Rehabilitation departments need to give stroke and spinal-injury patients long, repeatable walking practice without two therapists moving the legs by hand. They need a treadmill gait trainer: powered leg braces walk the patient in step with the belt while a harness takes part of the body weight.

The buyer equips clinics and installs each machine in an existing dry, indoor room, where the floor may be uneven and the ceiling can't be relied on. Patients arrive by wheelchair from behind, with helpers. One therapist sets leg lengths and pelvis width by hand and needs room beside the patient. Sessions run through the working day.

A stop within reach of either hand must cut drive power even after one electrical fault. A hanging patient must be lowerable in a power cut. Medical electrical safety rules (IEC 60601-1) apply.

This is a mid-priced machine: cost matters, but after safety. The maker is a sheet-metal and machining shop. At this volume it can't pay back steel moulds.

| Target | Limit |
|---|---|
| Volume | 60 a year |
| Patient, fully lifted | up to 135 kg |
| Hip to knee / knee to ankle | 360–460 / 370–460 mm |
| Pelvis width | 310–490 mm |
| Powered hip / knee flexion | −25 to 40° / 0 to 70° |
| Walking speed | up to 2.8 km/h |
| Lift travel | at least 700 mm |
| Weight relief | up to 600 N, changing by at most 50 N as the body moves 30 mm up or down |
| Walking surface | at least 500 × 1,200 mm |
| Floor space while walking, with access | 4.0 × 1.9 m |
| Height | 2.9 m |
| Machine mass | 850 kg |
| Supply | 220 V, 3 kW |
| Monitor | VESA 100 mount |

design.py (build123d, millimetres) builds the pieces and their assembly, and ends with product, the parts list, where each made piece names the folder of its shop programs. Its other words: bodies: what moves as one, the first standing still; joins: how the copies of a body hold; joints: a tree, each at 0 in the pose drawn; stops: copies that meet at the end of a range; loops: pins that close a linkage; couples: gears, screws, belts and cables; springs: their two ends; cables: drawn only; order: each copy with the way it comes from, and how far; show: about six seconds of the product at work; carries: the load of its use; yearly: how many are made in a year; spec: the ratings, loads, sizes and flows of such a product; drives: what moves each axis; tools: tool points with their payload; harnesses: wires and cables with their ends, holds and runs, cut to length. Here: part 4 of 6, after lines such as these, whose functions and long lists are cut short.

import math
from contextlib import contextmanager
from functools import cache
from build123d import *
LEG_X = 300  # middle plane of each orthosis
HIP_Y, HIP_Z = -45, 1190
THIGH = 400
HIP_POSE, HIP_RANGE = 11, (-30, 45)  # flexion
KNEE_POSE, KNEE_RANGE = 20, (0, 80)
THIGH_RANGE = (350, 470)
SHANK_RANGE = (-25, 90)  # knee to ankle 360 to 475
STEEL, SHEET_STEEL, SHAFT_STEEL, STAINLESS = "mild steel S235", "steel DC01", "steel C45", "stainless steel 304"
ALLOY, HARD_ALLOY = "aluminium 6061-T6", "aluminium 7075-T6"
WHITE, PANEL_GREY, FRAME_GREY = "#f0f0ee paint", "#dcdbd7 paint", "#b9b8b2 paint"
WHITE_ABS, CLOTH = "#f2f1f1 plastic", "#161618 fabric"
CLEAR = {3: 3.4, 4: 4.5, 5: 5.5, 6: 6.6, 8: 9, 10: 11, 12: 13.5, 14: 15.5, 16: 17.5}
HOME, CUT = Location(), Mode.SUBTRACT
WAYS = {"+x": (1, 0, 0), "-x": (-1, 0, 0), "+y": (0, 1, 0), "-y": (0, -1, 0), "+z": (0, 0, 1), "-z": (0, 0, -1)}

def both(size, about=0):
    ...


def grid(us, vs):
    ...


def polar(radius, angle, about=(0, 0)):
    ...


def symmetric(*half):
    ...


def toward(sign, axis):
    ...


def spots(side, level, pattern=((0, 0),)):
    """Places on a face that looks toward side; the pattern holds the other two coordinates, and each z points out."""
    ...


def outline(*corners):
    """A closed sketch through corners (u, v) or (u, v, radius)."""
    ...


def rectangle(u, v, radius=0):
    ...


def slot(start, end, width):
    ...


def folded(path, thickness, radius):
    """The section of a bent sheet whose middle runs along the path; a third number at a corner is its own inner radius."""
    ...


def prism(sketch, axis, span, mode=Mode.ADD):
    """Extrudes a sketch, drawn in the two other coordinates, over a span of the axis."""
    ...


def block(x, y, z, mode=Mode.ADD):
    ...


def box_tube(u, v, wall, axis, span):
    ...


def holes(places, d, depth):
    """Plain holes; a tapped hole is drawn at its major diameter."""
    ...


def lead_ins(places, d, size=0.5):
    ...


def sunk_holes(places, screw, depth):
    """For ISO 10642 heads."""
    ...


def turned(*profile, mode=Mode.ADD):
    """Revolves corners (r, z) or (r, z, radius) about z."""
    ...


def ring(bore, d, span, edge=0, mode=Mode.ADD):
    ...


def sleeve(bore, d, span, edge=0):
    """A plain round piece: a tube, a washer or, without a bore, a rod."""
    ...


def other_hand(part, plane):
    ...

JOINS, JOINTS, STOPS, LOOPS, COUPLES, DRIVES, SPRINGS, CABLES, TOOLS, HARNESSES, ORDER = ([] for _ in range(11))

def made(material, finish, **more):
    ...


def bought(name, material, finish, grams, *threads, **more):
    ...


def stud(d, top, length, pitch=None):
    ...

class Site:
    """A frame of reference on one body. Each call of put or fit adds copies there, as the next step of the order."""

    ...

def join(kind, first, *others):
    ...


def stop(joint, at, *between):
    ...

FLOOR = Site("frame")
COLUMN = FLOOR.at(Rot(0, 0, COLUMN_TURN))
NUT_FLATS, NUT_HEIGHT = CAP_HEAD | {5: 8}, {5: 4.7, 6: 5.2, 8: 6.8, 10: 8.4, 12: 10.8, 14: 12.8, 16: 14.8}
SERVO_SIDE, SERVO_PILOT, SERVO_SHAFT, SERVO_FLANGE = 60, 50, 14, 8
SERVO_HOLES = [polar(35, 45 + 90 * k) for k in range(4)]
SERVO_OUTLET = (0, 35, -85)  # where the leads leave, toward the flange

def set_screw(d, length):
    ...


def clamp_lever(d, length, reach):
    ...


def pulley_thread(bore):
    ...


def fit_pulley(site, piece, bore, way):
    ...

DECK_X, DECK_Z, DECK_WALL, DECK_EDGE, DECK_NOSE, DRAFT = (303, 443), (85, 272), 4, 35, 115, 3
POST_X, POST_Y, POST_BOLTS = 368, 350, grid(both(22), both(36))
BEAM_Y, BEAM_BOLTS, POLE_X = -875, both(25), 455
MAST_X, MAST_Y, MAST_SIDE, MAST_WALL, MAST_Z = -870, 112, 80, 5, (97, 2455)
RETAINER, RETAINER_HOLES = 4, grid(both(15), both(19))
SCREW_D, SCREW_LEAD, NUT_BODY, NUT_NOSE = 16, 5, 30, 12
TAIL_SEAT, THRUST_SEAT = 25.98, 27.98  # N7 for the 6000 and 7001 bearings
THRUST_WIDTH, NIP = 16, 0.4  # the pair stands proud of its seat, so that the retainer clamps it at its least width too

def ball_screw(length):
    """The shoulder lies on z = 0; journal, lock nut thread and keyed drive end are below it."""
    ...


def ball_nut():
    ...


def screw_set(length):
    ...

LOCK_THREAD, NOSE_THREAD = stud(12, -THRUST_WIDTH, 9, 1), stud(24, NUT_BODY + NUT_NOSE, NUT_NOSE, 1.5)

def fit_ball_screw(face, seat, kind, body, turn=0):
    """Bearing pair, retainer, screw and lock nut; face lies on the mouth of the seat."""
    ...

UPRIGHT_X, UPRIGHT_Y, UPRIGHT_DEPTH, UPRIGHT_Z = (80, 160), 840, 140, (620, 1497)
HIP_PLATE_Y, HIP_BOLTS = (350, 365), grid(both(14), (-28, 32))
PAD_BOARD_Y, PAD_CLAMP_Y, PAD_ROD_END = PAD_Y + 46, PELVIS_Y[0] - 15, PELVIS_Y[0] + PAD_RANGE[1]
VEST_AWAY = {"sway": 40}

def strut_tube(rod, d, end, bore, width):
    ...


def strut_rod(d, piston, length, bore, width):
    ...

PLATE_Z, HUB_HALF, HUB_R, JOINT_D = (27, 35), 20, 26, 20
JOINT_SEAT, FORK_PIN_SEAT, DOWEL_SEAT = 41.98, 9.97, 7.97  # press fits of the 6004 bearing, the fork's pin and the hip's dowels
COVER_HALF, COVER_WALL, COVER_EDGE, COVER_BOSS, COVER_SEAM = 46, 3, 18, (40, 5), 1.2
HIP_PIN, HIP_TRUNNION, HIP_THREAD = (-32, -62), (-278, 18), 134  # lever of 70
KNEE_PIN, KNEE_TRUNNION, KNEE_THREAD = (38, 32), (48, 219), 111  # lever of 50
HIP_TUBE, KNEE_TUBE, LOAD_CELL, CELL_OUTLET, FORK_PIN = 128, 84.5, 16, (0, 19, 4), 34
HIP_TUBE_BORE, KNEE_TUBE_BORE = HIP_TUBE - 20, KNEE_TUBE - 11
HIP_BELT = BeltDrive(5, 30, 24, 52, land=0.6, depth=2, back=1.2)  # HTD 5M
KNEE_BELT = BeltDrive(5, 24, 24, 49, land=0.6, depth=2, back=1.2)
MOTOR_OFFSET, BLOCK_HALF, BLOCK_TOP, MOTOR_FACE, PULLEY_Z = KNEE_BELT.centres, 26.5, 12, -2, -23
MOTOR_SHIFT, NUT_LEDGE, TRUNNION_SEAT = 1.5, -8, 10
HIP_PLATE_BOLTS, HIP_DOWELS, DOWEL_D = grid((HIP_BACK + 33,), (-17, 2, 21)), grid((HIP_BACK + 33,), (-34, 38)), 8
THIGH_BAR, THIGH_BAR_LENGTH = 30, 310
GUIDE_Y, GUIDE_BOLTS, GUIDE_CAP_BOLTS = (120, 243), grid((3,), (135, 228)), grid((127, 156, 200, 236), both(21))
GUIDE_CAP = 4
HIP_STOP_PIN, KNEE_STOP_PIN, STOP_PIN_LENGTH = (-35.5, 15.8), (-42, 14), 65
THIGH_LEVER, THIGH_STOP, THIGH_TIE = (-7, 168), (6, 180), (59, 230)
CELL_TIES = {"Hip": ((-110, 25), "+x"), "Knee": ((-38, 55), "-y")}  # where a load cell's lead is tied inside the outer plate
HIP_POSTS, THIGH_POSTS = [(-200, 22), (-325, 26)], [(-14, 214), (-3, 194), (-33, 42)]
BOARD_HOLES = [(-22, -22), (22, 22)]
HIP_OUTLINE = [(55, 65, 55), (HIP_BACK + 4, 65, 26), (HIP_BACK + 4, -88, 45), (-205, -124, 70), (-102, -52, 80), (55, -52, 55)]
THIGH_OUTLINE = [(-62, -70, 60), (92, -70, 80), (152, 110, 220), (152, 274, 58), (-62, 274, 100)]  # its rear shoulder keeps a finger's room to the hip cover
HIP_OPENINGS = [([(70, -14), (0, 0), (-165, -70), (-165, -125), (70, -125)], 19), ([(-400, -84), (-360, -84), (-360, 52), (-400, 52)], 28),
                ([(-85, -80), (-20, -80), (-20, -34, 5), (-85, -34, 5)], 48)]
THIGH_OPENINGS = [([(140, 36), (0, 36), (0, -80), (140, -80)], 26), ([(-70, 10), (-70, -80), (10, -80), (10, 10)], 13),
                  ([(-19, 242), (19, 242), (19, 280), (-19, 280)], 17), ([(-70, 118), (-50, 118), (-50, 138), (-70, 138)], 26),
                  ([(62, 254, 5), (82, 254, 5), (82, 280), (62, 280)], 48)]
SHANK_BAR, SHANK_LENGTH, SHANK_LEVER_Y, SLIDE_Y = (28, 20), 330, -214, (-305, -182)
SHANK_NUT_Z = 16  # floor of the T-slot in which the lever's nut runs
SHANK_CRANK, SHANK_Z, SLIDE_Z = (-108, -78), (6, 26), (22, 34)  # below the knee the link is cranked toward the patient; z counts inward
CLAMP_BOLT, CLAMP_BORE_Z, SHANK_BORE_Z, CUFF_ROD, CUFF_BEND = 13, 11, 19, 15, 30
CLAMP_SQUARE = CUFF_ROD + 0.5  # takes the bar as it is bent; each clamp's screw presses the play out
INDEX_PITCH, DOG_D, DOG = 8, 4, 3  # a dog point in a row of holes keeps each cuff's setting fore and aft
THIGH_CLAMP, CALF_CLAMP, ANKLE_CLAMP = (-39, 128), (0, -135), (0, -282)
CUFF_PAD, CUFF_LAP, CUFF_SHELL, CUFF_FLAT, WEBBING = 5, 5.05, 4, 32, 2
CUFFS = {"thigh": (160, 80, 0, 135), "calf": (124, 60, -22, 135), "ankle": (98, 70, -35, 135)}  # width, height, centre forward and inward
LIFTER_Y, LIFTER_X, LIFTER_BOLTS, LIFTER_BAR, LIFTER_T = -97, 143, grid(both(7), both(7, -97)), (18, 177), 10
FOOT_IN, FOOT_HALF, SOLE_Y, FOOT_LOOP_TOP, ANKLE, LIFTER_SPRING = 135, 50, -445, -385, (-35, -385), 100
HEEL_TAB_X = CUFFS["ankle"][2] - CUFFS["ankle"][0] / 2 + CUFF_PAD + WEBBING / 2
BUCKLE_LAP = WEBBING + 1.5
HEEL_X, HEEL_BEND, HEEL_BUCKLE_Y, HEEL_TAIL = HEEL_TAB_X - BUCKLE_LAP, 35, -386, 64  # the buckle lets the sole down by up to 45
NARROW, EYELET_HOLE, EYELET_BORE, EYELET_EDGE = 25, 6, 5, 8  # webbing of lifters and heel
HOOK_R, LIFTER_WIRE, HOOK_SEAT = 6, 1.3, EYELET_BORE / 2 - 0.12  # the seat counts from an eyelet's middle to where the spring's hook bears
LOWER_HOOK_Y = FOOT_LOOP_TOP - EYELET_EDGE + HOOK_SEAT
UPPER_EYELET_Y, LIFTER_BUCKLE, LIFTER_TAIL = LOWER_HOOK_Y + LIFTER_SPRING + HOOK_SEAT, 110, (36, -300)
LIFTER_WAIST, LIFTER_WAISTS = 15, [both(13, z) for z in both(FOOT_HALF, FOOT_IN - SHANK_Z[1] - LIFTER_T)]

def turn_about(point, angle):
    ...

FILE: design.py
@made(HARD_ALLOY, "aluminium")
def make_drive_block():
    x, half = MOTOR_OFFSET, SERVO_SIDE / 2
    with BuildPart() as piece:
        prism(outline((-22, -BLOCK_HALF, 4), (x - half - 2, -BLOCK_HALF, 10), (x - half + 3, -half, 3), (x + half, -half, 3), (x + half, half, 3), (x - half + 3, half, 3), (x - half - 2, BLOCK_HALF, 10), (-22, BLOCK_HALF, 4)), "z", both(BLOCK_TOP))
        block((22, x + 40), both(40), (MOTOR_FACE, BLOCK_TOP), CUT)
        holes(spots("+z", BLOCK_TOP), THRUST_SEAT, THRUST_WIDTH - NIP)
        lead_ins(spots("+z", BLOCK_TOP), THRUST_SEAT)
        holes(spots("+z", BLOCK_TOP), 24, 2 * BLOCK_TOP)
        holes(spots("+z", BLOCK_TOP, RETAINER_HOLES), 4, 10)
        holes(spots("-z", -BLOCK_TOP), 30, 5)  # room for the lock nut's socket
        for (u, v), d in [((0, 0), SERVO_PILOT + 0.2), *((p, CLEAR[5]) for p in SERVO_HOLES)]:  # 60 mm servo flange; the motor shifts to tension the belt
            prism(slot(*grid(both(MOTOR_SHIFT, x + u), (v,)), d), "z", both(BLOCK_TOP), CUT)
        for side in (-1, 1):  # ledges keep the motor's nuts from turning
            prism(rectangle((x - half - 3, x + 50), sorted((side * (SERVO_HOLES[0][1] - NUT_FLATS[5] / 2 - 0.1), side * 50)), 4), "z", (-BLOCK_TOP, NUT_LEDGE), CUT)
        holes(spots("+y", BLOCK_HALF), 6, 2 * BLOCK_HALF)
    return piece.part


@bought(screw_set(HIP_THREAD), "bearing steel", "bright steel", 230, LOCK_THREAD)
def make_hip_screw():
    with BuildPart() as screw:
        ball_screw(HIP_THREAD)
    return screw.part


@bought(screw_set(HIP_THREAD), "bearing steel", "grey steel", 160, NOSE_THREAD)
def make_hip_nut():
    return ball_nut()


@bought(screw_set(KNEE_THREAD), "bearing steel", "bright steel", 200, LOCK_THREAD)
def make_knee_screw():
    with BuildPart() as screw:
        ball_screw(KNEE_THREAD)
    return screw.part


@bought(screw_set(KNEE_THREAD), "bearing steel", "grey steel", 160, NOSE_THREAD)
def make_knee_nut():
    return ball_nut()


@bought("polyurethane buffer washer 36 x 22 x 6, 90 Shore A, self-adhesive", "cast polyurethane", "#c98a2b plastic", 5)
def make_knee_buffer():
    return sleeve(22, 36, (0, 6))


def push_tube(length, bore_depth):
    with BuildPart() as tube:
        turned((0, 0), (15.5, 0), (16, 0.5), (16, 22), (12, 26), (12, length - 0.5), (11.5, length), (0, length))
        holes(spots("-z", 0), 24, NUT_NOSE + 5)  # M24 x 1.5
        holes(spots("-z", 0), 17, bore_depth)
        holes(spots("+z", length), 8, length)
    return tube.part


@made(HARD_ALLOY, "aluminium")
def make_hip_push_tube():
    return push_tube(HIP_TUBE, HIP_TUBE_BORE)


@made(HARD_ALLOY, "aluminium")
def make_knee_push_tube():
    return push_tube(KNEE_TUBE, KNEE_TUBE_BORE)


@bought("in-line load cell 3 kN, 24 x 16, two M8 studs, with lead", "stainless steel", "stainless steel", 60, stud(8, 0, 10), stud(8, LOAD_CELL + 8, 8))
def make_load_cell():
    with BuildPart() as cell:
        ring(0, 8, (-10, LOAD_CELL + 8))
        ring(0, 24, (0, LOAD_CELL), 0.5)
        block(both(3), (10, CELL_OUTLET[1] + 3), (CELL_OUTLET[2], 12))
    return cell.part


@made(SHAFT_STEEL, "nickel")
def make_rod_fork():
    end = FORK_PIN + 11
    with BuildPart() as fork:
        block(both(10), both(10), (0, end))
        prism(outline((-5.2, 8, 4.2), (5.2, 8, 4.2), (5.2, end), (-5.2, end)), "x", both(10), CUT)
        holes(spots("+y", 10, [(0, FORK_PIN)]), FORK_PIN_SEAT, 20)
        holes(spots("-z", 0), 8, 13)
    return fork.part


@bought("timing pulley HTD 5M, 24 teeth, 15 mm belt, without flanges, bore 14, keyway", "aluminium 6061", "aluminium", 38, pulley_thread(SERVO_SHAFT))
def make_motor_pulley():
    return KNEE_BELT.pulley(1, 15, SERVO_SHAFT, 5, ())


@bought("timing pulley HTD 5M, 24 teeth, 15 mm belt, bore 10, keyway", "aluminium 6061", "aluminium", 50, pulley_thread(10))
def make_knee_pulley():
    return KNEE_BELT.pulley(0, 15, 10, 3)


@bought("timing pulley HTD 5M, 30 teeth, 15 mm belt, bore 10, keyway", "aluminium 6061", "aluminium", 82, pulley_thread(10))
def make_hip_pulley():
    return HIP_BELT.pulley(0, 15, 10, 3)


@bought("timing belt round-tooth 5 mm, 15 wide, endless, 260 long, 52 teeth", "rubber", "black rubber", 13, flexible=True)
def make_hip_belt():
    with BuildPart() as belt:
        HIP_BELT.belt(15)
    return belt.part


@bought("timing belt round-tooth 5 mm, 15 wide, endless, 245 long, 49 teeth", "rubber", "black rubber", 12, flexible=True)
def make_knee_belt():
    with BuildPart() as belt:
        KNEE_BELT.belt(15)
    return belt.part


@cache
def cover_form(limb, inset=0, skirt=0):
    """Half a cover as a solid; with an inset, the room inside it, which is also the forming tool."""
    plan, top = outline(*{"hip": HIP_OUTLINE, "thigh": THIGH_OUTLINE}[limb]), COVER_HALF - inset
    boss, rise = COVER_BOSS
    with BuildPart() as form:
        with BuildSketch(Plane.XY.offset(-skirt)):
            add(plan)
            if inset:
                offset(amount=skirt * math.tan(math.radians(DRAFT)) - 0.92 * inset)  # the sides draw thinner
        extrude(amount=top + skirt, taper=DRAFT)
        fillet(form.edges().group_by(Axis.Z)[-1], COVER_EDGE - inset)
        foot = boss - 8 * (limb == "hip") - 0.27 * inset
        turned((0, top), (foot, top), (foot - 1.7 * rise, top + rise, 9 - inset), (0, top + rise))
    return form.part


def half_cover(limb, openings, screws):
    outside, room = cover_form(limb), cover_form(limb, COVER_WALL, 1)
    with BuildPart() as cover:
        add(outside)
        add(room, mode=CUT)
        split(bisect_by=Plane.XY.offset(COVER_SEAM / 2))
        for corners, depth in openings:
            prism(outline(*corners), "z", (-1, depth), CUT)
        for pattern, d in screws:
            holes(spots("+z", COVER_HALF, pattern), d, COVER_WALL)
    return cover.part


@made("ABS", WHITE_ABS)
def make_hip_cover_right():
    return half_cover("hip", HIP_OPENINGS, [(HIP_POSTS, CLEAR[4])])


@made("ABS", WHITE_ABS)
def make_hip_cover_left():
    return other_hand(make_hip_cover_right(), Plane.XY)


@made("ABS", WHITE_ABS)
def make_thigh_cover_right():
    return half_cover("thigh", THIGH_OPENINGS, [(THIGH_POSTS, CLEAR[4]), ([THIGH_LEVER], 10), ([THIGH_CLAMP], CLEAR[4])])


@made("ABS", WHITE_ABS)
def make_thigh_cover_left():
    return other_hand(make_thigh_cover_right(), Plane.XY)


@bought("self-adhesive rubber bumper 16 x 4", "rubber", "black rubber", 1)
def make_knee_bumper():  # marks the knee's axis
    return sleeve(0, 16, (0, 4), 1)


def clamp_block(height, bore_z):
    prism(rectangle(both(14), both(19), 5), "z", (0, height))
    block(both(14), both(CLAMP_SQUARE / 2), both(CLAMP_SQUARE / 2, bore_z), CUT)


@made(ALLOY, "aluminium")
def make_cuff_clamp():
    with BuildPart() as clamp:
        clamp_block(28, CLAMP_BORE_Z)
        holes(spots("+z", 28, grid((0,), both(CLAMP_BOLT))), 5, 28)
        holes(spots("+z", 28), 6, 14)
    return clamp.part


@made(ALLOY, "aluminium")
def make_shank_clamp():  # its lever lies along the shank, so that nothing stands out toward the handrail's post
    with BuildPart() as clamp:
        clamp_block(31, SHANK_BORE_Z)
        holes(spots("-z", 0, grid((0,), both(CLAMP_BOLT))), 5, 11)
        holes(spots("-y", -19, [(0, SHANK_BORE_Z)]), 6, 14)
    return clamp.part


@bought("adjustable clamping lever M6 x 16 with dog point, lever 45 mm", "zinc", "black paint", 37, stud(6, 0, 16 - DOG))
def make_index_lever():
    plain = clamp_lever(6, 16 - DOG, 45)
    with BuildPart() as lever:
        add(plain)
        ring(0, DOG_D, (-16, 0), 0.3)
    return lever.part


@bought("set screw with dog point ISO 4028 M6 x 12", "alloy steel", "blackened steel", 2, stud(6, 0, 12 - DOG))
def make_index_screw():
    plain = set_screw(6, 12 - DOG)
    with BuildPart() as screw:
        add(plain)
        ring(0, DOG_D, (-12, -6), 0.3)
    return screw.part


def cuff_rod_x(cuff):
    width, _, forward, _ = CUFFS[cuff]
    return forward - width / 2 - CUFF_SHELL - CLAMP_BORE_Z


def bent(points, radius, d, wall=0):
    """A rod or tube along a line with bends of one radius."""
    with BuildPart() as piece:
        with BuildLine() as path:
            FilletPolyline(*points, radius=radius)
        with BuildSketch(Plane(points[0], z_dir=Vector(points[1]) - Vector(points[0]))):
            Circle(d / 2)
            if wall:
                Circle(d / 2 - wall, mode=CUT)
        sweep(path=path.wire())
    return piece.part


THIGH_ROD, SHANK_ROD = [(72, 0, 0), (0, 0, 0), (0, 0, 145)], [(125, 0, 0), (0, 0, 0), (0, 0, 120)]


def cuff_rod(points, index):
    """Square bar, which can't turn in its clamps."""
    with BuildPart() as rod:
        prism(folded([(x, z) for x, _, z in points], CUFF_ROD, CUFF_BEND - CUFF_ROD / 2), "y", both(CUFF_ROD / 2))
        holes(index, DOG_D + 0.2, CUFF_ROD)
    return rod.part


@made(STAINLESS, "polished steel")
def make_thigh_cuff_rod():
    return cuff_rod(THIGH_ROD, spots("+z", CUFF_ROD / 2, [(THIGH_CLAMP[0] - cuff_rod_x("thigh") + INDEX_PITCH * k, 0) for k in range(2)]))


@made(STAINLESS, "polished steel")
def make_shank_cuff_rod():
    return cuff_rod(SHANK_ROD, spots("+y", CUFF_ROD / 2, [(INDEX_PITCH * k - cuff_rod_x("calf"), 0) for k in range(-3, 3)]))


def cuff_band(cuff):
    width, height, _, _ = CUFFS[cuff]
    r, bend = (width - CUFF_PAD) / 2, (width - CUFF_FLAT) / 2 - CUFF_PAD
    over = r + CUFF_LAP  # the hook-and-loop end laps a quarter of the way round
    with BuildPart() as band:
        prism(folded([(r, -12), (r, r), (-r, r), (-r, -r), (over, -r), (over, over, bend + CUFF_LAP), (6, over)], CUFF_PAD, bend), "y", both(height / 2))
    return band.part


def cuff_shell(cuff):
    width, height, _, _ = CUFFS[cuff]
    r = (width + CUFF_SHELL) / 2
    with BuildPart() as shell:
        prism(folded([(0, r), (-r, r), (-r, -r), (0, -r)], CUFF_SHELL, (width - CUFF_FLAT) / 2), "y", both(height / 2 - 5))
        sunk_holes(spots("+x", -width / 2, grid(both(CLAMP_BOLT), (0,))), 5, CUFF_SHELL)
    return shell.part


@made("fabric", CLOTH)
def make_thigh_band():
    return cuff_band("thigh")


@made("fabric", CLOTH)
def make_calf_band():
    return cuff_band("calf")


@made("fabric", CLOTH)
def make_ankle_band():
    return cuff_band("ankle")


@made("aluminium 5052-H32", "black paint")
def make_thigh_shell():
    return cuff_shell("thigh")


@made("aluminium 5052-H32", "black paint")
def make_calf_shell():
    return cuff_shell("calf")


@made("aluminium 5052-H32", "black paint")
def make_ankle_shell():
    return cuff_shell("ankle")


@made("fabric", CLOTH)
def make_cuff_flap():
    fold, lean = (WEBBING / 2, 20), 23
    tongue = Pos(fold[0], 0, fold[1]) * Rot(0, lean, 0) * (Plane.YZ * outline(*symmetric((30, -60), (30, 60), (8, 108))))
    with BuildPart() as flap:
        prism(folded([(fold[0], -15), fold, polar(115, 90 - lean, fold)], WEBBING, 20), "y", both(40))
        extrude(tongue, 30, both=True, mode=Mode.INTERSECT)
    return flap.part


@made(ALLOY, "aluminium")
def make_lifter_arm():
    with BuildPart() as arm:
        prism(rectangle((-14, LIFTER_X + 13), both(13, LIFTER_Y), 6), "z", both(LIFTER_T / 2))
        holes(spots("+z", LIFTER_T / 2, LIFTER_BOLTS), CLEAR[5], LIFTER_T)
        holes(spots("+z", LIFTER_T / 2, [(LIFTER_X, LIFTER_Y)]), CLEAR[6], LIFTER_T)
    return arm.part


@made(STAINLESS, "polished steel")
def make_lifter_bar():
    with BuildPart() as bar:
        ring(0, LIFTER_BAR[0], (0, LIFTER_BAR[1]))
        for waist in LIFTER_WAISTS:
            ring(LIFTER_WAIST, LIFTER_BAR[0], waist, mode=CUT)
        holes(spots("-z", 0), 6, 15)
    return bar.part


def webbing(path, axis, width, radius, thickness=WEBBING):
    with BuildPart() as strap:
        prism(folded(path, thickness, radius), axis, both(width / 2))
    return strap.part


def punched(strap, places):
    with BuildPart() as piece:
        add(strap)
        holes(places, EYELET_HOLE, WEBBING)
    return piece.part


def adjuster(width, length):
    """Grips two layers of webbing."""
    with BuildPart() as frame:
        prism(rectangle(both(width / 2 + 6), both(length / 2), 5), "y", both(WEBBING + 2.5))
        block(both(width / 2 + 0.5), both(WEBBING), both(length / 2), CUT)
        block(both(width / 2 + 0.5), both(10), both(length / 2 - 7), CUT)
    return frame.part


@made("fabric", CLOTH)
def make_lifter_strap():
    """Passes over the bar and back through its buckle; a pull on the tail lifts the toes."""
    r, eye, (flare, end) = (LIFTER_WAIST + WEBBING) / 2, UPPER_EYELET_Y - LIFTER_Y, LIFTER_TAIL
    tail = BUCKLE_LAP - r
    path = [(-r, eye - EYELET_EDGE), (-r, r), (r, r), (r, -5.5), (tail, -14, 2), (tail, -LIFTER_BUCKLE - 18), (flare, eye), (flare, end)]
    return punched(webbing(path, "z", NARROW, 5), spots("+x", WEBBING / 2 - r, [(eye, 0)]))


@bought("cam buckle for 25 mm webbing, 1 kN", "zinc", "nickel", 22)
def make_cam_buckle():  # a layer of webbing lies on each side of its bar; without its cam
    with BuildPart() as buckle:
        prism(rectangle(both(NARROW / 2 + 6), both(12), 5), "y", both(BUCKLE_LAP / 2 + 3.5))
        block(both(NARROW / 2 + 0.5), both(10), both(5), CUT)
        for y in both(BUCKLE_LAP / 2):
            block(both(NARROW / 2 + 0.5), both(WEBBING / 2 - 0.025, y), both(12), CUT)
    return buckle.part


@bought("brass eyelet with washer, bore 5, set in webbing", "brass", "nickel", 0.6, set=True)
def make_eyelet():
    with BuildPart() as eyelet:
        ring(EYELET_BORE, 11, both(WEBBING / 2 + 0.4))
        ring(EYELET_HOLE, 11, both(WEBBING / 2), mode=CUT)
    return eyelet.part


@bought("extension spring 14 x 1.4, free length 65, with crossed hooks", "stainless steel", "stainless steel", 18)
def make_lifter_spring():
    r, wire, reach = 6.3, LIFTER_WIRE, 12
    hook = bent([(r, 0, reach + 1), (r, 0, -wire / 2), (-r, 0, -wire / 2), (-r, 0, HOOK_R - 0.3)], HOOK_R, wire)
    with BuildPart() as spring:
        ring(11.2, 14, (reach, LIFTER_SPRING - reach))
        with Locations(Rot(0, 0, 90), Pos(0, 0, LIFTER_SPRING) * Rot(180, 0, 0)):
            add(hook)
    return spring.part


FOOT_EYELETS = [place for side in (-1, 1) for place in spots(toward(side, "z"), side * FOOT_HALF, [(0, FOOT_LOOP_TOP - EYELET_EDGE)])]


@made("fabric", CLOTH)
def make_foot_loop():
    path = [(FOOT_LOOP_TOP, -FOOT_HALF), (SOLE_Y, -FOOT_HALF), (SOLE_Y, FOOT_HALF), (FOOT_LOOP_TOP, FOOT_HALF)]
    return punched(webbing(path, "x", 50, 18), [place * Pos(0, 0, WEBBING / 2) for place in FOOT_EYELETS])


@made("fabric", CLOTH)
def make_heel_strap():
    sole = SOLE_Y + WEBBING
    return webbing([(HEEL_X, HEEL_BUCKLE_Y + HEEL_TAIL), (HEEL_X, sole), (LIFTER_X + 15, sole)], "z", NARROW, HEEL_BEND)


@made("fabric", CLOTH)
def make_heel_tab():
    with BuildPart() as tab:
        prism(rectangle((HEEL_BUCKLE_Y - 16, ANKLE_CLAMP[1] + 20), both(NARROW / 2), 2), "x", both(WEBBING / 2, HEEL_TAB_X))
    return tab.part


def fit_linear_drive(site, name, kind, link, outer):
    """Motor, belt, ball screw and push rod; they rock about the trunnion on site and push the pin of link."""
    trunnion, pin, belt, tube = {"Hip": (HIP_TRUNNION, turn_about(HIP_PIN, HIP_POSE), HIP_BELT, HIP_TUBE),
                                 "Knee": (KNEE_TRUNNION, turn_about(KNEE_PIN, -KNEE_POSE), KNEE_BELT, KNEE_TUBE)}[kind]
    line, hand = Vector(pin) - Vector(trunnion), 1 if kind == "Knee" else -1
    drive = site.at(Plane(trunnion, Vector(0, 0, hand).cross(line), line).location).joint(f"{name} rock", "hinge", f"{name} drive", axis="+y")
    rod = drive.joint(f"{name} rod", "slide", f"{name} rod", (0, 0, 80), range=both(90))
    drive.joint(f"{name} screw", "hinge", f"{name} screw")
    drive.joint(f"{name} rotor", "hinge", f"{name} rotor", (belt.centres, 0, 20))
    LOOPS.append({"between": [rod.body, link.body], "at": site.point(*pin, 0), "axis": site.way("+z")})
    fork_z = line.length - FORK_PIN
    screw, retainer = fit_ball_screw(drive.at(Pos(0, 0, BLOCK_TOP)), drive.put("Drive block"), kind, f"{name} screw", belt.phases[0])
    if kind == "Knee":
        join("glue", retainer, *drive.fit("Knee buffer", spots("+z", BLOCK_TOP + NIP + RETAINER), KNEE_THREAD))
    ball = rod.put(f"{kind} nut", "+z", 140, Pos(0, 0, fork_z - LOAD_CELL - tube - NUT_BODY))
    rod.put(f"{kind} push tube", "+z", 110, Pos(0, 0, fork_z - LOAD_CELL - tube))
    leads = 90 + 90 * outer * hand  # all leads leave on the outer side
    gauge = rod.at(Pos(0, 0, fork_z - LOAD_CELL) * Rot(0, 0, 180 - leads))
    cell, fork = gauge.put("Load cell"), rod.put("Rod fork", at=Pos(0, 0, fork_z))
    motor = drive.at(Pos(belt.centres, 0, MOTOR_FACE) * Rot(180, 0, 0) * Rot(0, 0, leads))
    servo = motor.unit("Leg stator", "Leg rotor", f"{name} rotor", "-z", 35, -leads - belt.phases[1])
    motor.screws("Cap", 5, 20, spots("-z", -SERVO_FLANGE, SERVO_HOLES))
    motor.fit("Nut M5", spots("+z", MOTOR_FACE - NUT_LEDGE, SERVO_HOLES))
    driven = fit_pulley(drive.at(Pos(0, 0, PULLEY_Z) * Rot(0, 0, belt.phases[0]), f"{name} screw"), f"{kind} pulley", 10, "-z")
    band = drive.put(f"{kind} belt", "wound", at=Pos(0, 0, PULLEY_Z))  # laid slack over the flanged pulley; the plain one then slides into it
    driver = fit_pulley(drive.at(Pos(belt.centres, 0, PULLEY_Z) * Rot(0, 0, belt.phases[1]), f"{name} rotor"), "Motor pulley", SERVO_SHAFT, "-z")
    COUPLES.append({"follows": f"{name} screw", "drive": f"{name} rod", "ratio": -360 / SCREW_LEAD, "between": [screw, ball], "unit": True})
    COUPLES.append({"follows": f"{name} rotor", "drive": f"{name} screw", "between": [driver, driven], "belt": band})
    rated, peak, speed = {"Hip": (80, 150, 150), "Knee": (50, 100, 280)}[kind]  # at the shortest lever
    DRIVES.append({"joint": name, "by": servo, "rated": rated, "peak": peak, "speed": speed})
    WIRED[name] = {"motor": lead(servo[0], motor, SERVO_OUTLET, "+z"), "cell": lead(cell, gauge, CELL_OUTLET, "-z")}
    return fork, pin


def fit_side_plate(site, name, piece, side, link, trunnion):
    way = toward(side, "z")
    with site.group(f"{name} plate {way}", way, 40):
        plate = site.put(f"{piece} {'right' if side > 0 else 'left'}")
        outer, _ = site.at(spots(way, side * HUB_HALF)[0]).unit("Joint outer ring", "Joint inner ring", link.body, "-z")
        join("press", plate, outer, *site.fit("Trunnion bush", spots(way, side * PLATE_Z[1], [trunnion])))
    return plate


def fit_joint(site, name, kind, link, outer):
    """A powered joint between its two side plates; outer is the sign of z that looks away from the patient."""
    plates, piece, trunnion, bolts, posts = {"Hip": ("Hip plate", "Thigh link", HIP_TRUNNION, HIP_PLATE_BOLTS, HIP_POSTS),
                                             "Knee": ("Thigh plate", f"Shank link {name.split()[0]}", KNEE_TRUNNION, GUIDE_BOLTS, THIGH_POSTS)}[kind]
    axle, inward = link.at(Rot(0, 90 - 90 * outer, 0)), toward(-outer, "z")
    plate = fit_side_plate(site, name, plates, outer, link, trunnion)
    at, along = CELL_TIES[kind]
    mount = stick_mount(site, plate, (*at, outer * PLATE_Z[0]), inward, along)
    shaft = axle.put("Joint shaft", "+z", 80)
    join("glue", shaft, axle.put("Encoder magnet", at=Pos(0, 0, 31.5)))
    axle.put("Joint key", "-y")
    with site.group(f"{name} drive", inward, 80):
        fork, pin = fit_linear_drive(site, name, kind, link, outer)
        with site.group(f"{name} link", [(*((Vector(pin) - Vector(trunnion)) * 0.25),)]):
            lever = link.put(piece)
            join("press", lever, link.put("Lever bush", at=Pos(*(HIP_PIN if kind == "Hip" else KNEE_PIN))))
        join("press", fork, site.at(body=f"{name} rod").put("Fork pin", "+z", 25, Pos(*pin, -10)))
    spacer = site.put("Hip block" if kind == "Hip" else "Thigh guide", inward, 70)
    site.put("Stop pin", inward, 70, Pos(*(HIP_STOP_PIN if kind == "Hip" else KNEE_STOP_PIN)))
    fit_side_plate(site, name, plates, -outer, link, trunnion)
    if kind == "Hip":
        join("press", spacer, *site.fit("Hip dowel", spots(inward, 0, HIP_DOWELS), 75))
    for side in (-1, 1):
        way, face = toward(side, "z"), side * PLATE_Z[1]
        site.screws("Button", 6, 20 if kind == "Hip" else 16, spots(way, face, bolts))
        site.at(body=f"{name} drive").fit("Trunnion screw", spots(way, side * BLOCK_HALF, [trunnion]))
        site.fit("Cover post", spots(way, face, posts))
    axle.fit("Joint lock nut", spots("-z", -HUB_HALF - 12))
    board = site.at(Plane((0, 0, outer * PLATE_Z[1]), WAYS["-x" if kind == "Hip" else "+y"], (0, 0, outer)).location)  # its sockets look along its x
    WIRED[name].update(board=board.put("Joint board"), plate=plate, mount=mount, spacer=spacer)
    board.screws("Button", 3, 8, spots("+z", JOINT_BOARD_T, BOARD_HOLES))
    return lever


def fit_covers(site, piece, posts):
    covers = {}
    for side, hand in ((1, "right"), (-1, "left")):
        covers[side] = site.put(f"{piece} {hand}", toward(side, "z"), 55)
        site.screws("Button", 4, 8, spots(toward(side, "z"), side * COVER_HALF, posts))
    return covers


def fit_cuff_rod(site, cuff, bore, inward):
    _, y, z = bore.position
    site.put("Thigh cuff rod" if cuff == "thigh" else "Shank cuff rod", "-x", 60, Pos(cuff_rod_x(cuff), y, z) * Rot(90 - 90 * inward, 0, 0))


def fit_cuff(site, cuff, clamp, inward):
    """Clamp, shell and band, which slide sideways on the cuff's rod."""
    width, _, forward, reach = CUFFS[cuff]
    limb = site.at(Pos(forward, clamp.position.Y, inward * reach))
    holder = limb.at(Plane((-width / 2 - CUFF_SHELL, 0, 0), (0, 0, inward), WAYS["-x"]).location)
    with site.group(f"{site.body} {cuff} cuff", toward(inward, "z"), 60):
        holder.put("Cuff clamp")
        shell = limb.put(f"{cuff.capitalize()} shell", "+x")
        limb.screws("Sunk", 5, 16, spots("+x", -width / 2, grid(both(CLAMP_BOLT), (0,))))
        band = join("glue", limb.put(f"{cuff.capitalize()} band", "+y", 90), shell)
    holder.put("Small lever", "+z", 20, Pos(0, 0, CLAMP_BORE_Z + CUFF_ROD / 2 + 16))
    return band, limb

def fit_foot_lifter(shank, slide, name, band, middle):
    """The stirrup hangs from the ankle band at the heel, and by two springs and buckled straps from the bar at the toes."""
    line, lap, bow = LIFTER_X - (LIFTER_WAIST + WEBBING) / 2, BUCKLE_LAP / 2, HOOK_R - LIFTER_WIRE / 2

    def buckle(site, *at):
        return site.put("Cam buckle", "-y", 30, Plane(at, WAYS["+z"], WAYS["+y"]).location)

    foot = slide.joint(f"{name} ankle", "hinge", f"{name} foot", (*ANKLE, middle), range=both(20))
    grip = buckle(slide, HEEL_X + lap, HEEL_BUCKLE_Y, middle)
    tab = join("sew", slide.put("Heel tab", "threaded", at=Pos(0, 0, middle)), band)
    JOINTS[-1]["flexes"] = heel = foot.put("Heel strap", "threaded", at=Pos(0, 0, middle))
    join("clamp", grip, tab, heel)
    toes = foot.at(Pos(line, 0, middle))
    loop = join("sew", toes.put("Foot loop", "+x"), heel)
    join("crimp", loop, *[toes.fit("Eyelet", [place], 10)[0] for place in FOOT_EYELETS])
    for z in both(FOOT_HALF, middle):
        hook = shank.at(spots("+y", LOWER_HOOK_Y, [(line, z)])[0])
        spring = hook.put("Lifter spring", "+z", 70)
        hook.swing_in((0, 0, bow), "+x", 115)
        (eyelet,) = shank.put_all("Eyelet", spots("-x", line, [(UPPER_EYELET_Y, z)]), [(-25, -10, 0)])
        hook.swing_in((0, 0, LIFTER_SPRING - bow), "-y", 120)
        grip = buckle(shank, line + lap, LIFTER_Y - LIFTER_BUCKLE, z)
        join("clamp", grip, join("crimp", shank.put("Lifter strap", "threaded", at=Pos(LIFTER_X, LIFTER_Y, z)), eyelet))
        SPRINGS.append({"copy": spring, "from": [foot.body, shank.point(line, LOWER_HOOK_Y, z)], "to": [shank.body, shank.point(line, LOWER_HOOK_Y + LIFTER_SPRING, z)]})


def fit_shank_parts(shank, name, outer):
    out, inward, face = toward(outer, "z"), toward(-outer, "z"), -outer * SHANK_Z[1]
    slide = shank.joint(f"{name} shank length", "slide", f"{name} shank slide", (0, SHANK_LEVER_Y, face), "-y", range=SHANK_RANGE, after=VEST_AWAY | {"float": 10})
    setting = JOINTS[-1]
    upper, lower = (Pos(*at, -outer * z) * Rot(0, 90 + 90 * outer, 0) for at, z in ((CALF_CLAMP, SHANK_Z[1]), (ANKLE_CLAMP, SLIDE_Z[1])))
    shank.fit("Shank clamp", [upper])
    shank.screws("Sunk", 5, 30, spots(out, -outer * SHANK_Z[0], grid((0,), both(CLAMP_BOLT, CALF_CLAMP[1]))))
    with shank.group(f"{name} shank slide", inward, 30):
        runner = slide.put("Shank slide", at=Rot(0, 90 + 90 * outer, 0))
        slide.fit("Shank clamp", [lower])
        slide.screws("Sunk", 5, 16, spots(out, face, grid((0,), both(CLAMP_BOLT, ANKLE_CLAMP[1]))))
    (lever,) = slide.fit("Shank lever", spots(inward, -outer * SLIDE_Z[1], [(0, SHANK_LEVER_Y)]), 30)
    (clamp_nut,) = slide.fit("Nut M6", [spots(out, -outer * SHANK_NUT_Z, [(0, SHANK_LEVER_Y)])[0] * Rot(0, 0, 90)], 15)
    setting["holds_by"] = [clamp_nut, link := f"Shank link {name}-1"]
    for end in SHANK_RANGE:
        stop(setting["name"], end, lever, link)
    shank.put("Lifter arm", inward, 20, Pos(0, 0, face - outer * LIFTER_T / 2))
    shank.screws("Cap", 5, 20, spots(inward, face - outer * LIFTER_T, LIFTER_BOLTS))
    for site, cuff, clamp in ((shank, "calf", upper), (slide, "ankle", lower)):
        bore = clamp * Pos(0, 0, SHANK_BORE_Z)
        fit_cuff_rod(site, cuff, bore, -outer)
        site.fit("Index lever", [Plane(bore.position + (0, DOG - CUFF_ROD / 2 - 16, 0), WAYS["-x"], WAYS["-y"]).location], 16)
        band, ankle = fit_cuff(site, cuff, clamp, -outer)
    join("sew", band, ankle.put("Cuff flap", "+x", 20, Pos(CUFFS["ankle"][0] / 2 + CUFF_LAP, 0, 0) * Rot(90 - 90 * outer, 0, 0)))
    shank.fit("Lifter bar", spots(inward, face - outer * LIFTER_T, [(LIFTER_X, LIFTER_Y)]), 20)
    shank.screws("Cap", 6, 20, spots(out, face, [(LIFTER_X, LIFTER_Y)]))
    fit_foot_lifter(shank, slide, name, band, -outer * FOOT_IN)
    TOOLS.append({"on": band, "at": ankle.point(0, 0, 0), "payload_kg": 8})  # shank and foot of a 135 kg patient


def fit_leg(name, side):
    outer = -side
    hip = Site(f"{name} hip unit", Plane((side * LEG_X, HIP_Y, HIP_Z), WAYS["-y"], WAYS["-x"]).location)
    upper = hip.joint(f"{name} hip", "hinge", f"{name} thigh link", range=[a - HIP_POSE for a in HIP_RANGE]).at(Rot(0, 0, HIP_POSE))
    thigh = upper.joint(f"{name} thigh length", "slide", f"{name} thigh", (0, THIGH_STOP[1] - THIGH, 0), "-y", range=[v - THIGH for v in THIGH_RANGE]).at(Pos(0, -THIGH, 0))
    setting = JOINTS[-1]
    shank = thigh.joint(f"{name} knee", "hinge", f"{name} shank", axis="-z", range=[a - KNEE_POSE for a in KNEE_RANGE]).at(Rot(0, 0, -KNEE_POSE))
    with hip.group(f"{name} hip", "+x", 60):
        link = fit_joint(hip, f"{name} hip", "Hip", upper, outer)
    FLOOR.at(body=hip.body).screws("Cap", 8, 30, spots("+y", HIP_PLATE_Y[1], [(side * LEG_X + u, HIP_Z + v) for u, v in HIP_BOLTS]))
    (clamp,) = spots(toward(outer, "z"), -outer * PLATE_Z[0], [THIGH_CLAMP])
    with thigh.group(f"{name} knee", "-y", 190):
        fit_joint(thigh, f"{name} knee", "Knee", shank, outer)
        thigh.put("Guide cap", "-x")
        thigh.screws("Button", 5, 12, spots("-x", -THIGH_BAR / 2 - 0.1 - GUIDE_CAP, GUIDE_CAP_BOLTS))
        thigh.put("Cuff clamp", "-x", at=clamp)
        thigh.screws("Button", 5, 20, spots(toward(-outer, "z"), -outer * PLATE_Z[1], grid(THIGH_CLAMP[:1], both(CLAMP_BOLT, THIGH_CLAMP[1]))))
    (pin,) = thigh.screws("Button", 6, 40, spots(toward(outer, "z"), outer * PLATE_Z[1], [THIGH_STOP]))
    for end in setting["range"]:
        stop(setting["name"], end, pin, link)
    fit_cuff_rod(thigh, "thigh", clamp * Pos(0, 0, CLAMP_BORE_Z), -outer)
    thigh.fit("Index screw", [clamp * Pos(0, 0, CLAMP_BORE_Z + CUFF_ROD / 2 + 12 - DOG)], 14)
    wire_leg(name, hip, thigh, outer)
    inner_cover = fit_covers(hip, "Hip cover", HIP_POSTS)[-outer]
    join("glue", inner_cover, *hip.fit("Hip cushion", spots(toward(-outer, "z"), -outer * COVER_HALF, [(-92, 6)])))
    outer_cover = fit_covers(thigh, "Thigh cover", THIGH_POSTS)[outer]
    join("glue", outer_cover, *thigh.fit("Knee bumper", spots(toward(outer, "z"), outer * (COVER_HALF + COVER_BOSS[1]))))
    band, limb = fit_cuff(thigh, "thigh", clamp, -outer)
    if side > 0:
        join("sew", band, limb.put("Cuff flap", "+x", 20, Pos(CUFFS["thigh"][0] / 2 + CUFF_LAP, 8, 14) * Rot(130, 0, 0)))
    (lever,) = thigh.fit("Thigh lever", [spots(toward(outer, "z"), outer * (THIGH_BAR / 2 + 32), [THIGH_LEVER])[0] * Rot(0, 0, -90 * outer)])
    setting["holds_by"] = [lever, link]
    fit_shank_parts(shank, name, outer)


# ---------------------------------------------------------------- Spreader and harness
SPREADER_D, SPREADER_Z, SPREADER_HALF, SWIVEL_PIN_Z, SWIVEL_TOP = 25, 2283, 195, 2313, 2398
HOOK_Y, HOOK_EYE_Z, HOOK_LENGTH, HOOK_WIRE = 55, 2256, 85, 8
HOOK_BAR_Z = HOOK_EYE_Z - 1.9 - HOOK_LENGTH
VEST_HALF, VEST_Z, VEST_PAD = (190, 110), (1165, 1500), 5
SWAY_POSE = 2.4  # the vest leans on the back pad, over the hip axes
STRAP_X, STRAP_WIDTH, LOOP_X, CROTCH_Z, BUCKLE_Z = 96, 36, 45, 1035, (1470, 1405, 1330, 1265)
VEST_BEND, VEST_LAP, STRAP_TAIL, ADJUSTER_Z = 65, 110, 200, HOOK_BAR_Z - 34
BUCKLE_SLOT, BUCKLE_BAR, LOOP_BUCKLE_Z, LOOP_PAD = 28, 5, 1190, 5
PELVIC_STRAP_Z = BUCKLE_Z[2]


@made(STAINLESS, "polished steel")
def make_spreader_bar():
    return sleeve(0, SPREADER_D, both(SPREADER_HALF - SPREADER_D / 2))


@made(STAINLESS, "polished steel")
def make_spreader_end():
    with BuildPart() as bar:
        prism(outline(*symmetric((80, -SPREADER_D / 2, 4), (80, SPREADER_D / 2, 15))), "x", both(SPREADER_D / 2))
        holes(spots("+z", SPREADER_D / 2, grid((0,), both(HOOK_Y))), 10, SPREADER_D)
    return bar.part


@made(STAINLESS, "polished steel")
def make_spreader_eye():
    rise = SWIVEL_PIN_Z - SPREADER_Z
    with BuildPart() as eye:
        prism(outline((-24, -21, 19), (24, -21, 19), (13, rise + 13, 12), (-13, rise + 13, 12)), "z", both(4))
        Hole(12.65)
        holes(spots("+z", 4, [(0, rise - 0.95)]), 12, 8)
    return eye.part


@bought("rope swivel with 10 mm jaw and swaged terminal, 12 kN", "stainless steel", "stainless steel", 170)
def make_rope_swivel():
    top = SWIVEL_TOP - SWIVEL_PIN_Z
    with BuildPart() as swivel:
        prism(rectangle(both(11), (-12, 26), 8), "x", both(10))
        block(both(4.3), both(12), (-13, 18), CUT)
        holes(spots("+x", 10), 10.2, 20)
        turned((0, 26), (6, 26), (6, 31), (11, 31, 2), (11, 62, 3), (6, 66), (5, top), (0, top))
    return swivel.part


HOOK = "hanger eye M10 with captive snap hook for 38 mm webbing, 12 kN"
HOOK_NECK = SPREADER_Z - SPREADER_D / 2 - HOOK_EYE_Z


@bought(HOOK, "stainless steel", "stainless steel", 45, stud(10, HOOK_NECK + 38, 38))
def make_hook_eye():
    with BuildPart() as eye:
        prism(outline((-12, HOOK_NECK), (-12, -12, 11), (12, -12, 11), (12, HOOK_NECK)), "x", both(4))
        holes(spots("+x", 4), 14, 8)
        ring(0, 10, (HOOK_NECK, HOOK_NECK + 38))
    return eye.part


@bought(HOOK, "stainless steel", "stainless steel", 90)
def make_snap_hook():
    reach = (STRAP_WIDTH + HOOK_WIRE) / 2 + 0.8
    line = Plane.XZ * outline(*symmetric((reach, -HOOK_LENGTH, 4.6), (reach, 20 - HOOK_LENGTH, 20), (10.5, 0, 12))).wire()
    with BuildPart() as hook:
        with BuildSketch(Plane(line @ 0, z_dir=line % 0)):
            Circle(HOOK_WIRE / 2)
        sweep(path=line)
    return hook.part


@made("fabric", CLOTH)
def make_left_strap():
    """Hangs in front on the left and, turned round, behind on the right."""
    r, face, neck, chest = (HOOK_WIRE + WEBBING) / 2, -VEST_HALF[1] - WEBBING / 2, HOOK_BAR_Z - 60, VEST_Z[1] + 15
    (front, back), tail = both(r, -HOOK_Y), WEBBING + 0.05 - r - HOOK_Y
    eye = [(tail, ADJUSTER_Z - STRAP_TAIL), (tail, HOOK_BAR_Z - r - 5), (back, HOOK_BAR_Z - r + 2), (back, HOOK_BAR_Z + r), (front, HOOK_BAR_Z + r)]
    path = [*eye, (front, neck), (face, chest), (face, VEST_Z[0] + 40)]
    middle = [(SPREADER_HALF, HOOK_BAR_Z + 10), (SPREADER_HALF, neck - 5), (STRAP_X, chest + 5), (STRAP_X, VEST_Z[0])]
    edges = [(x + side * STRAP_WIDTH / 2, z) for side in (1, -1) for x, z in middle[::side]]
    with BuildPart() as strap:
        prism(folded(path, WEBBING, 2.5), "x", (0, 250))
        prism(outline(*edges), "y", (-200, 0), Mode.INTERSECT)
    return strap.part


@made("fabric", CLOTH)
def make_right_strap():
    return other_hand(make_left_strap(), Plane.YZ)


@bought("steel harness adjuster with sliding bar for 38 mm webbing, 12 kN", "steel", "black paint", 45)
def make_strap_adjuster():  # shortens its strap by up to 400 or lets it out by 150, which sets the hoist's lift; without its bar
    return adjuster(STRAP_WIDTH, 30)


@made("fabric", CLOTH)
def make_vest():
    """Its left front wraps under the right, so that the belts draw it tight on any girth."""
    x, y = (half - VEST_PAD / 2 for half in VEST_HALF)
    under = CUFF_LAP - y
    with BuildPart() as vest:
        prism(folded([(-VEST_LAP, under), (2, under, 8), (16, -y, 8), (x, -y), (x, y), (-x, y), (-x, -y), (-2, -y)], VEST_PAD, VEST_BEND), "z", VEST_Z)
    return vest.part


def reeved(face, slot_at, end):
    """The end of a strap, as (along, depth): under a buckle, out through its slot, back over its bar and down onto itself."""
    over, back, way = face - BUCKLE_BAR - WEBBING, face - WEBBING - 0.05, math.copysign(1, end - slot_at)
    return [(slot_at, face, 2), (slot_at, over, 2), (slot_at + 11 * way, over, 2), (slot_at + 18 * way, back, 2), (end, back)]


def upright(path):
    return [(depth, along, *bend) for along, depth, *bend in path]


@made("fabric", CLOTH)
def make_vest_belt():
    x, y = VEST_HALF[0] + WEBBING / 2, VEST_HALF[1] + 1.5 * WEBBING
    path = [*reeved(-y, BUCKLE_SLOT, 115)[::-1], (x, -y), (x, y), (-x, y), (-x, -y), *reeved(-y, -BUCKLE_SLOT, -115)]
    return webbing(path, "z", STRAP_WIDTH, VEST_BEND + VEST_PAD)


def crotch(inset):
    """Half the leg loop's way under the patient, an inset inside the webbing's middle."""
    y, (run, fall) = VEST_HALF[1] + WEBBING / 2, (VEST_HALF[1] - 44, VEST_Z[0] - 40 - CROTCH_Z)
    slope = math.atan2(fall, run)
    return (y - inset * math.sin(slope), CROTCH_Z + fall + inset * math.cos(slope)), (y - run - inset * math.tan(slope / 2), CROTCH_Z + inset)


@made("fabric", CLOTH)
def make_leg_loop():
    y = VEST_HALF[1] + WEBBING / 2
    return webbing([(y, VEST_Z[0] + 150), *symmetric(*crotch(0)), *upright(reeved(-y, LOOP_BUCKLE_Z - BUCKLE_SLOT, CROTCH_Z - 40))], "x", STRAP_WIDTH, 40)


@made("fabric", CLOTH)
def make_loop_pad():
    top, corner = crotch((LOOP_PAD + WEBBING) / 2)
    return webbing(symmetric(tuple(0.8 * a + 0.2 * b for a, b in zip(top, corner)), corner), "x", 70, 40 - LOOP_PAD, LOOP_PAD)


@made("fabric", CLOTH)
def make_buckle_tab():
    y = -VEST_HALF[1] - WEBBING / 2
    return webbing([(y, VEST_Z[0] + 150), *upright(reeved(y, LOOP_BUCKLE_Z + BUCKLE_SLOT, LOOP_BUCKLE_Z + 55))], "x", STRAP_WIDTH, 2)


@bought("aluminium side release buckle for 38 mm webbing, adjustable at both ends, 9 kN", "aluminium", "#2b2b2d paint", 70)
def make_buckle():
    with BuildPart() as buckle:
        prism(rectangle(both(BUCKLE_SLOT + 8), both(24), 6), "z", (0, BUCKLE_BAR))
        prism(rectangle(both(BUCKLE_SLOT - 4), both(24), 3), "z", (0, 11))
        for x in both(BUCKLE_SLOT):
            block(both(3, x), both(STRAP_WIDTH / 2 + 0.5), (0, 11), CUT)
        for y in both(24):
            prism(slot((-8, y), (6, y), 12), "z", (0, 11), CUT)
    return buckle.part


@made("fabric", CLOTH)
def make_pelvic_strap():  # passes behind the back pad; its hook-and-loop ends hold the vest's belt against it
    x, y = VEST_HALF[0] + 1.5 * WEBBING + 0.05, PAD_BOARD_Y + WEBBING / 2
    return webbing(symmetric((x, HIP_Y - 20), (x, y)), "z", 50, 30)


def fit_harness():
    swivel = FLOOR.at(body="swivel")
    hanging = swivel.joint("sway", "hinge", "harness", (0, 0, SWIVEL_PIN_Z), "-x", range=(-5, 40), slack=True)
    hanging = hanging.at(Pos(0, 0, SWIVEL_PIN_Z) * Rot(-SWAY_POSE, 0, 0) * Pos(0, 0, -SWIVEL_PIN_Z))
    jaw = swivel.put("Rope swivel", "-z", at=Pos(0, 0, SWIVEL_PIN_Z))
    along = hanging.at(spots("+x", 0, [(0, SPREADER_Z)])[0])
    with FLOOR.group("spreader", "-z", 50):
        bar = along.put("Spreader bar")
        eye = along.put("Spreader eye", "+z", 220)
        join("weld", bar, eye, *hanging.put_all("Spreader end", spots("+z", SPREADER_Z, grid(both(SPREADER_HALF), (0,)))))
    swivel.screws("Cap", 10, 35, spots("+x", 10, [(0, SWIVEL_PIN_Z)]))
    swivel.fit("Lock nut M10", spots("-x", -10, [(0, SWIVEL_PIN_Z)]))
    vest = hanging.put("Vest", "+z", 400)
    for x, y in grid((-1, 1), (-1, 1)):
        corner = hanging.at(Pos(x * SPREADER_HALF, y * HOOK_Y, 0))
        corner.step([corner.add("Hook eye", Pos(0, 0, HOOK_EYE_Z)), corner.add("Snap hook", Pos(0, 0, HOOK_BAR_Z + HOOK_LENGTH))], "-z")
        corner.fit("Lock nut M10", spots("+z", SPREADER_Z + SPREADER_D / 2))
        slider = corner.put("Strap adjuster", "-z", at=Pos(0, y * (HOOK_WIRE / 2 - 0.025), ADJUSTER_Z))
        strap = hanging.put("Left strap" if x != y else "Right strap", "threaded", at=Rot(0, 0, 90 + 90 * y))
        join("sew", vest, strap)
        join("clamp", slider, strap)
    for x in both(LOOP_X):
        hanging.put("Buckle", "-y", at=Plane((x, -VEST_HALF[1] - WEBBING, LOOP_BUCKLE_Z), WAYS["+z"], WAYS["-y"]).location)
        tab, loop = (hanging.put(piece, "threaded", at=Pos(x, 0, 0)) for piece in ("Buckle tab", "Leg loop"))
        join("sew", vest, tab, join("sew", loop, hanging.put("Loop pad", at=Pos(x, 0, 0))))
    for z in BUCKLE_Z:
        hanging.fit("Buckle", spots("-y", -VEST_HALF[1] - 2 * WEBBING, [(0, z)]))
        join("sew", hanging.put("Vest belt", "threaded", at=Pos(0, 0, z)), vest)
    join("glue", "Pad board-1", FLOOR.at(body="back pad").put("Pelvic strap", "threaded", at=Pos(0, 0, PELVIC_STRAP_Z)))
    TOOLS.append({"on": jaw, "at": [0, 0, SWIVEL_PIN_Z], "payload_kg": 135})


# ---------------------------------------------------------------- Handrails, screen and laptop
POST_FOOT, SOCKET_D, SOCKET_TOP, STEM_D = 30, 60.3, 670, 45
STEM_LOW, SOCKET_WALL, STEM_BUSH_D, STEM_BUSH = DECK_Z[1] + POST_FOOT, 6.5, 50, 20
RAIL_X, RAIL_Z, ARM_SIDE, ARM_Y, STOP_Y = 485, 1130, 50, (-157, POST_Y + 28), -115
ARM_WALL, RAIL_CAP, STEM_PLUG_Z = 4, 8, STEM_LOW + 50
SADDLE_T = 10
STOP_BOLTS = grid((0,), both(30))
FUNNEL = (28, 10, 20)  # leads the button's cable through the post's foot
CRANK, CRANK_Z = RAIL_X - POST_X, 765  # low enough for the raised stem to pass a wide, low hip
STEM_SEAM = SOCKET_TOP + 20  # the keyway is milled in a straight length, which is butt-welded to the crank and polished over
STEM = ([(0, 0, STEM_SEAM), (0, 0, CRANK_Z), (CRANK, 0, CRANK_Z + CRANK), (CRANK, 0, RAIL_Z - ARM_SIDE / 2 - SADDLE_T)], 90, STEM_D, 7.5)
GRIP_ANGLE, GRIP_ROLL, GRIP_CORNER, GRIP_LENGTH = 62, 16, 62, 352
GRIP_LINE = [(0, 0, 0), (0, -GRIP_CORNER, 0), (*polar(GRIP_LENGTH, GRIP_ANGLE - 90, (0, -GRIP_CORNER)), 0)]
GRIP_TUBE = (GRIP_LINE, 64, 32, 3)
RAIL_CLAMP_Z, SOCKET_TURN, PENDANT_Y, PENDANT_FOOT = SOCKET_TOP - 30, 50, 175, -165
RAIL_RISE = 200  # a hand on the grip clears the thighs to 27 degrees of flexion at the lowest setting, and at any angle from 100 up
STEM_BUSH_Z = (STEM_LOW + RAIL_RISE + 3, SOCKET_TOP - STEM_BUSH)
# A key on the socket's back runs in the stem's keyway, and keeps it from turning and from coming out
RAIL_KEY, RAIL_KEY_Z, RAIL_KEY_SEAT = 12, (565, 615), 4
RAIL_KEY_BOLTS = grid((0,), (RAIL_KEY_Z[0] - 20, RAIL_KEY_Z[1] + 20))
STEM_KEYWAY = (RAIL_KEY_Z[0] - RAIL_RISE, RAIL_KEY_Z[1] + 2)
# The left rail hangs from the gate and swings away with the orthoses
HANGER_Y, HANGER, SLEEVE, SLEEVE_WALL = UPRIGHT_Y - 30, (ARM_SIDE, 100), (80, 120), 5
LONG_ARM_END, BRACE_START, GIB_T = HANGER_Y + HANGER[1] / 2 + 5, 230, 8
LINER, LINER_FLANGE, HANGER_CAP = 40, 5, 16
LINER_SEAT, SEAT_CORNER, LINER_PLAY = [side - 2 * SLEEVE_WALL + 1 for side in SLEEVE], 8.5, 0.2  # milled, as the raw tube's bore strays by 0.3
HANGER_Z = both(160, RAIL_Z + ARM_SIDE / 2 + RAIL_RISE + LINER_FLANGE + 160)
HANGER_TOP, HANGER_CLAMP_Z, BRACKET_MIDDLE = HANGER_Z[1] + LINER_FLANGE, (HANGER_Z[0] + 70, HANGER_Z[1] - 70), HANGER_Z[0] + 62
LINER_SCREW, HANGER_CAP_BOLTS = 20, grid((0,), both(22))
RAIL_STRUT_X, RAIL_STRUT_Y, RAIL_STRUT_Z = -57, 30 + NUT_HEIGHT[6], (HANGER_Z[0] + 20, HANGER_TOP + HANGER_CAP / 2)
POLE_D, POLE_SOCKET_TOP, POLE_TOP, POLE_COLLAR_Z = 35, 686, 1958, 1795
SCREEN_LINK, SCREEN_LINK_TURN, SCREEN_ARM, SCREEN_ARM_TURN, ARM_T, SCREEN_TURN = 180, -94, 290, 149, 30, 25
SCREEN_ELBOW = polar(SCREEN_LINK, SCREEN_LINK_TURN, (POLE_X, BEAM_Y))
SCREEN_Z, SCREEN_TILT_Y, SCREEN_BOSS_Y, SCREEN_BACK_Y, VESA = POLE_TOP - ARM_T + 20, 55, 80, 90, grid(both(50), both(50))  # VESA 100
SHELF_AT, SHELF_TILT, SHELF_TURN, SHELF_Z, TRAY = (-892, -285, 990), 10, -11, (900, 970), 3
SHELF_BOLTS, SCREEN_BAY = grid(both(18, MAST_X), both(18, sum(SHELF_Z) / 2)), -95
LAPTOP_HALF, LAPTOP_DEPTH, LAPTOP_LEAN = 165, 228, 24
TRAY_HOOP = ([(0, -84, 0), (0, -84, 48), (0, 4, 48), (0, 4, 0)], 12, 6)
LAPTOP_PORTS = {name: (plug, spots(toward(side, "x"), side * LAPTOP_HALF, [(y, 10)])[0]) for name, plug, side, y in (("power", "barrel", -1, -30), ("lan", "RJ45", -1, -65), ("video", "HDMI", -1, -105), ("bus", "USB-A", 1, -30))}
SCREEN_SOCKETS = {name: (plug, spots("-z", SCREEN_BAY, [(x, 12)])[0]) for name, plug, x in (("video", "HDMI", -85), ("mains", "C13", -15))}


@made(STEEL, "#c9cbce paint")
def make_post_foot():
    mouth, depth, bore = FUNNEL
    with BuildPart() as foot:
        turned((bore / 2, 0), (54, 0), (55, 1), (55, 17), (52, 20), (32.5, 20), (31, POST_FOOT), (mouth / 2, POST_FOOT), (bore / 2, POST_FOOT - depth))
        sunk_holes(spots("+z", 20, POST_BOLTS), 8, 20)
    return foot.part


@made(STEEL, WHITE)
def make_rail_socket():
    with BuildPart() as socket:
        ring(SOCKET_D - 2 * SOCKET_WALL, SOCKET_D, (STEM_LOW, SOCKET_TOP))
        ring(0, STEM_BUSH_D, (STEM_BUSH_Z[0], SOCKET_TOP), mode=CUT)
        holes([Rot(0, 0, SOCKET_TURN) * place for place in spots("+x", SOCKET_D / 2, [(0, RAIL_CLAMP_Z)])], CLEAR[8], 12)
        holes(spots("-y", -SOCKET_D / 2, RAIL_KEY_BOLTS), 5, 12)
        prism(slot(*grid((0,), RAIL_KEY_Z), RAIL_KEY), "y", (-SOCKET_D, 0), CUT)
    return socket.part


@bought("wrapped bush 45 x 50 x 20, PTFE lined", "bronze", "bronze", 55)
def make_stem_bush():
    return sleeve(STEM_D + 0.1, STEM_BUSH_D + 0.08, (0, STEM_BUSH), 0.5)


@made(SHAFT_STEEL, "zinc steel")
def make_rail_key():
    face = SOCKET_D / 2
    with BuildPart() as key:
        prism(slot(*RAIL_KEY_BOLTS, 18), "z", (face, face + 5))
        prism(slot(*grid((0,), RAIL_KEY_Z), RAIL_KEY - 0.06), "z", (STEM_D / 2 - RAIL_KEY_SEAT + 0.3, face))
        holes(spots("+z", face + 5, RAIL_KEY_BOLTS), CLEAR[5], 5)
    return key.part


@made(STAINLESS, "chrome")
def make_rail_stem():
    return bent(*STEM)


@made(STAINLESS, "chrome")
def make_stem_slide():
    with BuildPart() as slide:
        ring(STEM_D - 2 * STEM[3], STEM_D, (STEM_LOW, STEM_SEAM))
        prism(slot(*grid((0,), STEM_KEYWAY), RAIL_KEY), "y", (-STEM_D, RAIL_KEY_SEAT - STEM_D / 2), CUT)
    return slide.part


@made(STAINLESS, "#c9cbce paint")
def make_rail_saddle():  # spreads the stem's moment into the arm's side walls
    with BuildPart() as saddle:
        prism(rectangle(both(ARM_SIDE / 2 + 2), (-100, 28), 8), "z", (-SADDLE_T, 0))
        Hole(12)
    return saddle.part


def rail_tube(back):
    box_tube(ARM_SIDE, ARM_SIDE, ARM_WALL, "y", (ARM_Y[0], back))
    holes(spots("+z", ARM_SIDE / 2, [(0, STOP_Y)]), 20, ARM_WALL)
    holes(spots("+z", ARM_SIDE / 2, [(u, STOP_Y + v) for u, v in STOP_BOLTS]), 4, ARM_WALL)


@made(STAINLESS, "#c9cbce paint")
def make_rail_arm():
    with BuildPart() as arm:
        rail_tube(ARM_Y[1])
        holes(spots("-z", -ARM_SIDE / 2, [(0, POST_Y)]), 24, ARM_WALL)
    return arm.part


@made(STAINLESS, "#c9cbce paint")
def make_long_rail_arm():
    with BuildPart() as arm:
        rail_tube(LONG_ARM_END)
    return arm.part


@made(STAINLESS, "#c9cbce paint")
def make_rail_brace():  # doubles the long arm's depth where it bends most
    with BuildPart() as brace:
        box_tube(ARM_SIDE, ARM_SIDE, ARM_WALL, "y", (BRACE_START, LONG_ARM_END))
    return brace.part


@made(STAINLESS, "polished steel")
def make_rail_hanger():
    with BuildPart() as hanger:
        box_tube(*HANGER, ARM_WALL, "z", (RAIL_Z + ARM_SIDE / 2, HANGER_TOP))
    return hanger.part


@made(STAINLESS, "polished steel")
def make_hanger_plug():
    with BuildPart() as plug:
        prism(rectangle(*(both(side / 2 - ARM_WALL - 0.1) for side in HANGER), 6), "z", (HANGER_TOP - 10, HANGER_TOP))
        holes(spots("+z", HANGER_TOP, HANGER_CAP_BOLTS), 6, 10)
    return plug.part


@made(ALLOY, "aluminium")
def make_hanger_cap():  # the rail's lower stop, and the seat of its gas spring
    with BuildPart() as cap:
        prism(rectangle((RAIL_STRUT_X - 14, SLEEVE[0] / 2), both(RAIL_STRUT_Y), 5), "z", (0, HANGER_CAP))
        holes(spots("+z", HANGER_CAP, HANGER_CAP_BOLTS), CLEAR[6], HANGER_CAP)
        holes(spots("+y", RAIL_STRUT_Y, [(RAIL_STRUT_X, HANGER_CAP / 2)]), 6, 14)
    return cap.part


@made("acetal (POM)", "black plastic")
def make_sleeve_liner():  # its window is milled to suit the measured hanger
    halves = [(side - LINER_PLAY) / 2 for side in LINER_SEAT]
    with BuildPart() as liner:
        prism(rectangle(*(both(side / 2) for side in SLEEVE), 10), "z", (0, LINER_FLANGE))
        prism(rectangle(*map(both, halves), SEAT_CORNER + 0.5), "z", (-LINER, 0))
        prism(rectangle(*(both(side / 2 + 0.08) for side in HANGER), 8.08), "z", (-LINER, LINER_FLANGE), CUT)
        holes(spots("+y", halves[1], [(0, -LINER_SCREW)]), CLEAR[5], 2 * halves[1])
    return liner.part


@made(ALLOY, "aluminium")
def make_rail_gib():  # two levers press it on the hanger's broad side, which takes out the liners' play
    with BuildPart() as gib:
        block((HANGER[0] / 2, HANGER[0] / 2 + GIB_T), both(HANGER[1] / 2), (HANGER_Z[0] + LINER, HANGER_Z[1] - LINER - 0.5))
    return gib.part


RAIL_STRUT = "gas spring with eyes 8/18, stroke 220, length 525, 160 N"


@bought(RAIL_STRUT, "steel", "black paint", 170)
def make_rail_spring_tube():  # carries the left rail's weight
    return strut_tube(8, 18, 280, 8, 9.6)


@bought(RAIL_STRUT, "steel", "chrome", 100)
def make_rail_spring_rod():
    return strut_rod(8, 50, RAIL_STRUT_Z[1] - RAIL_STRUT_Z[0], 8, 9.6)
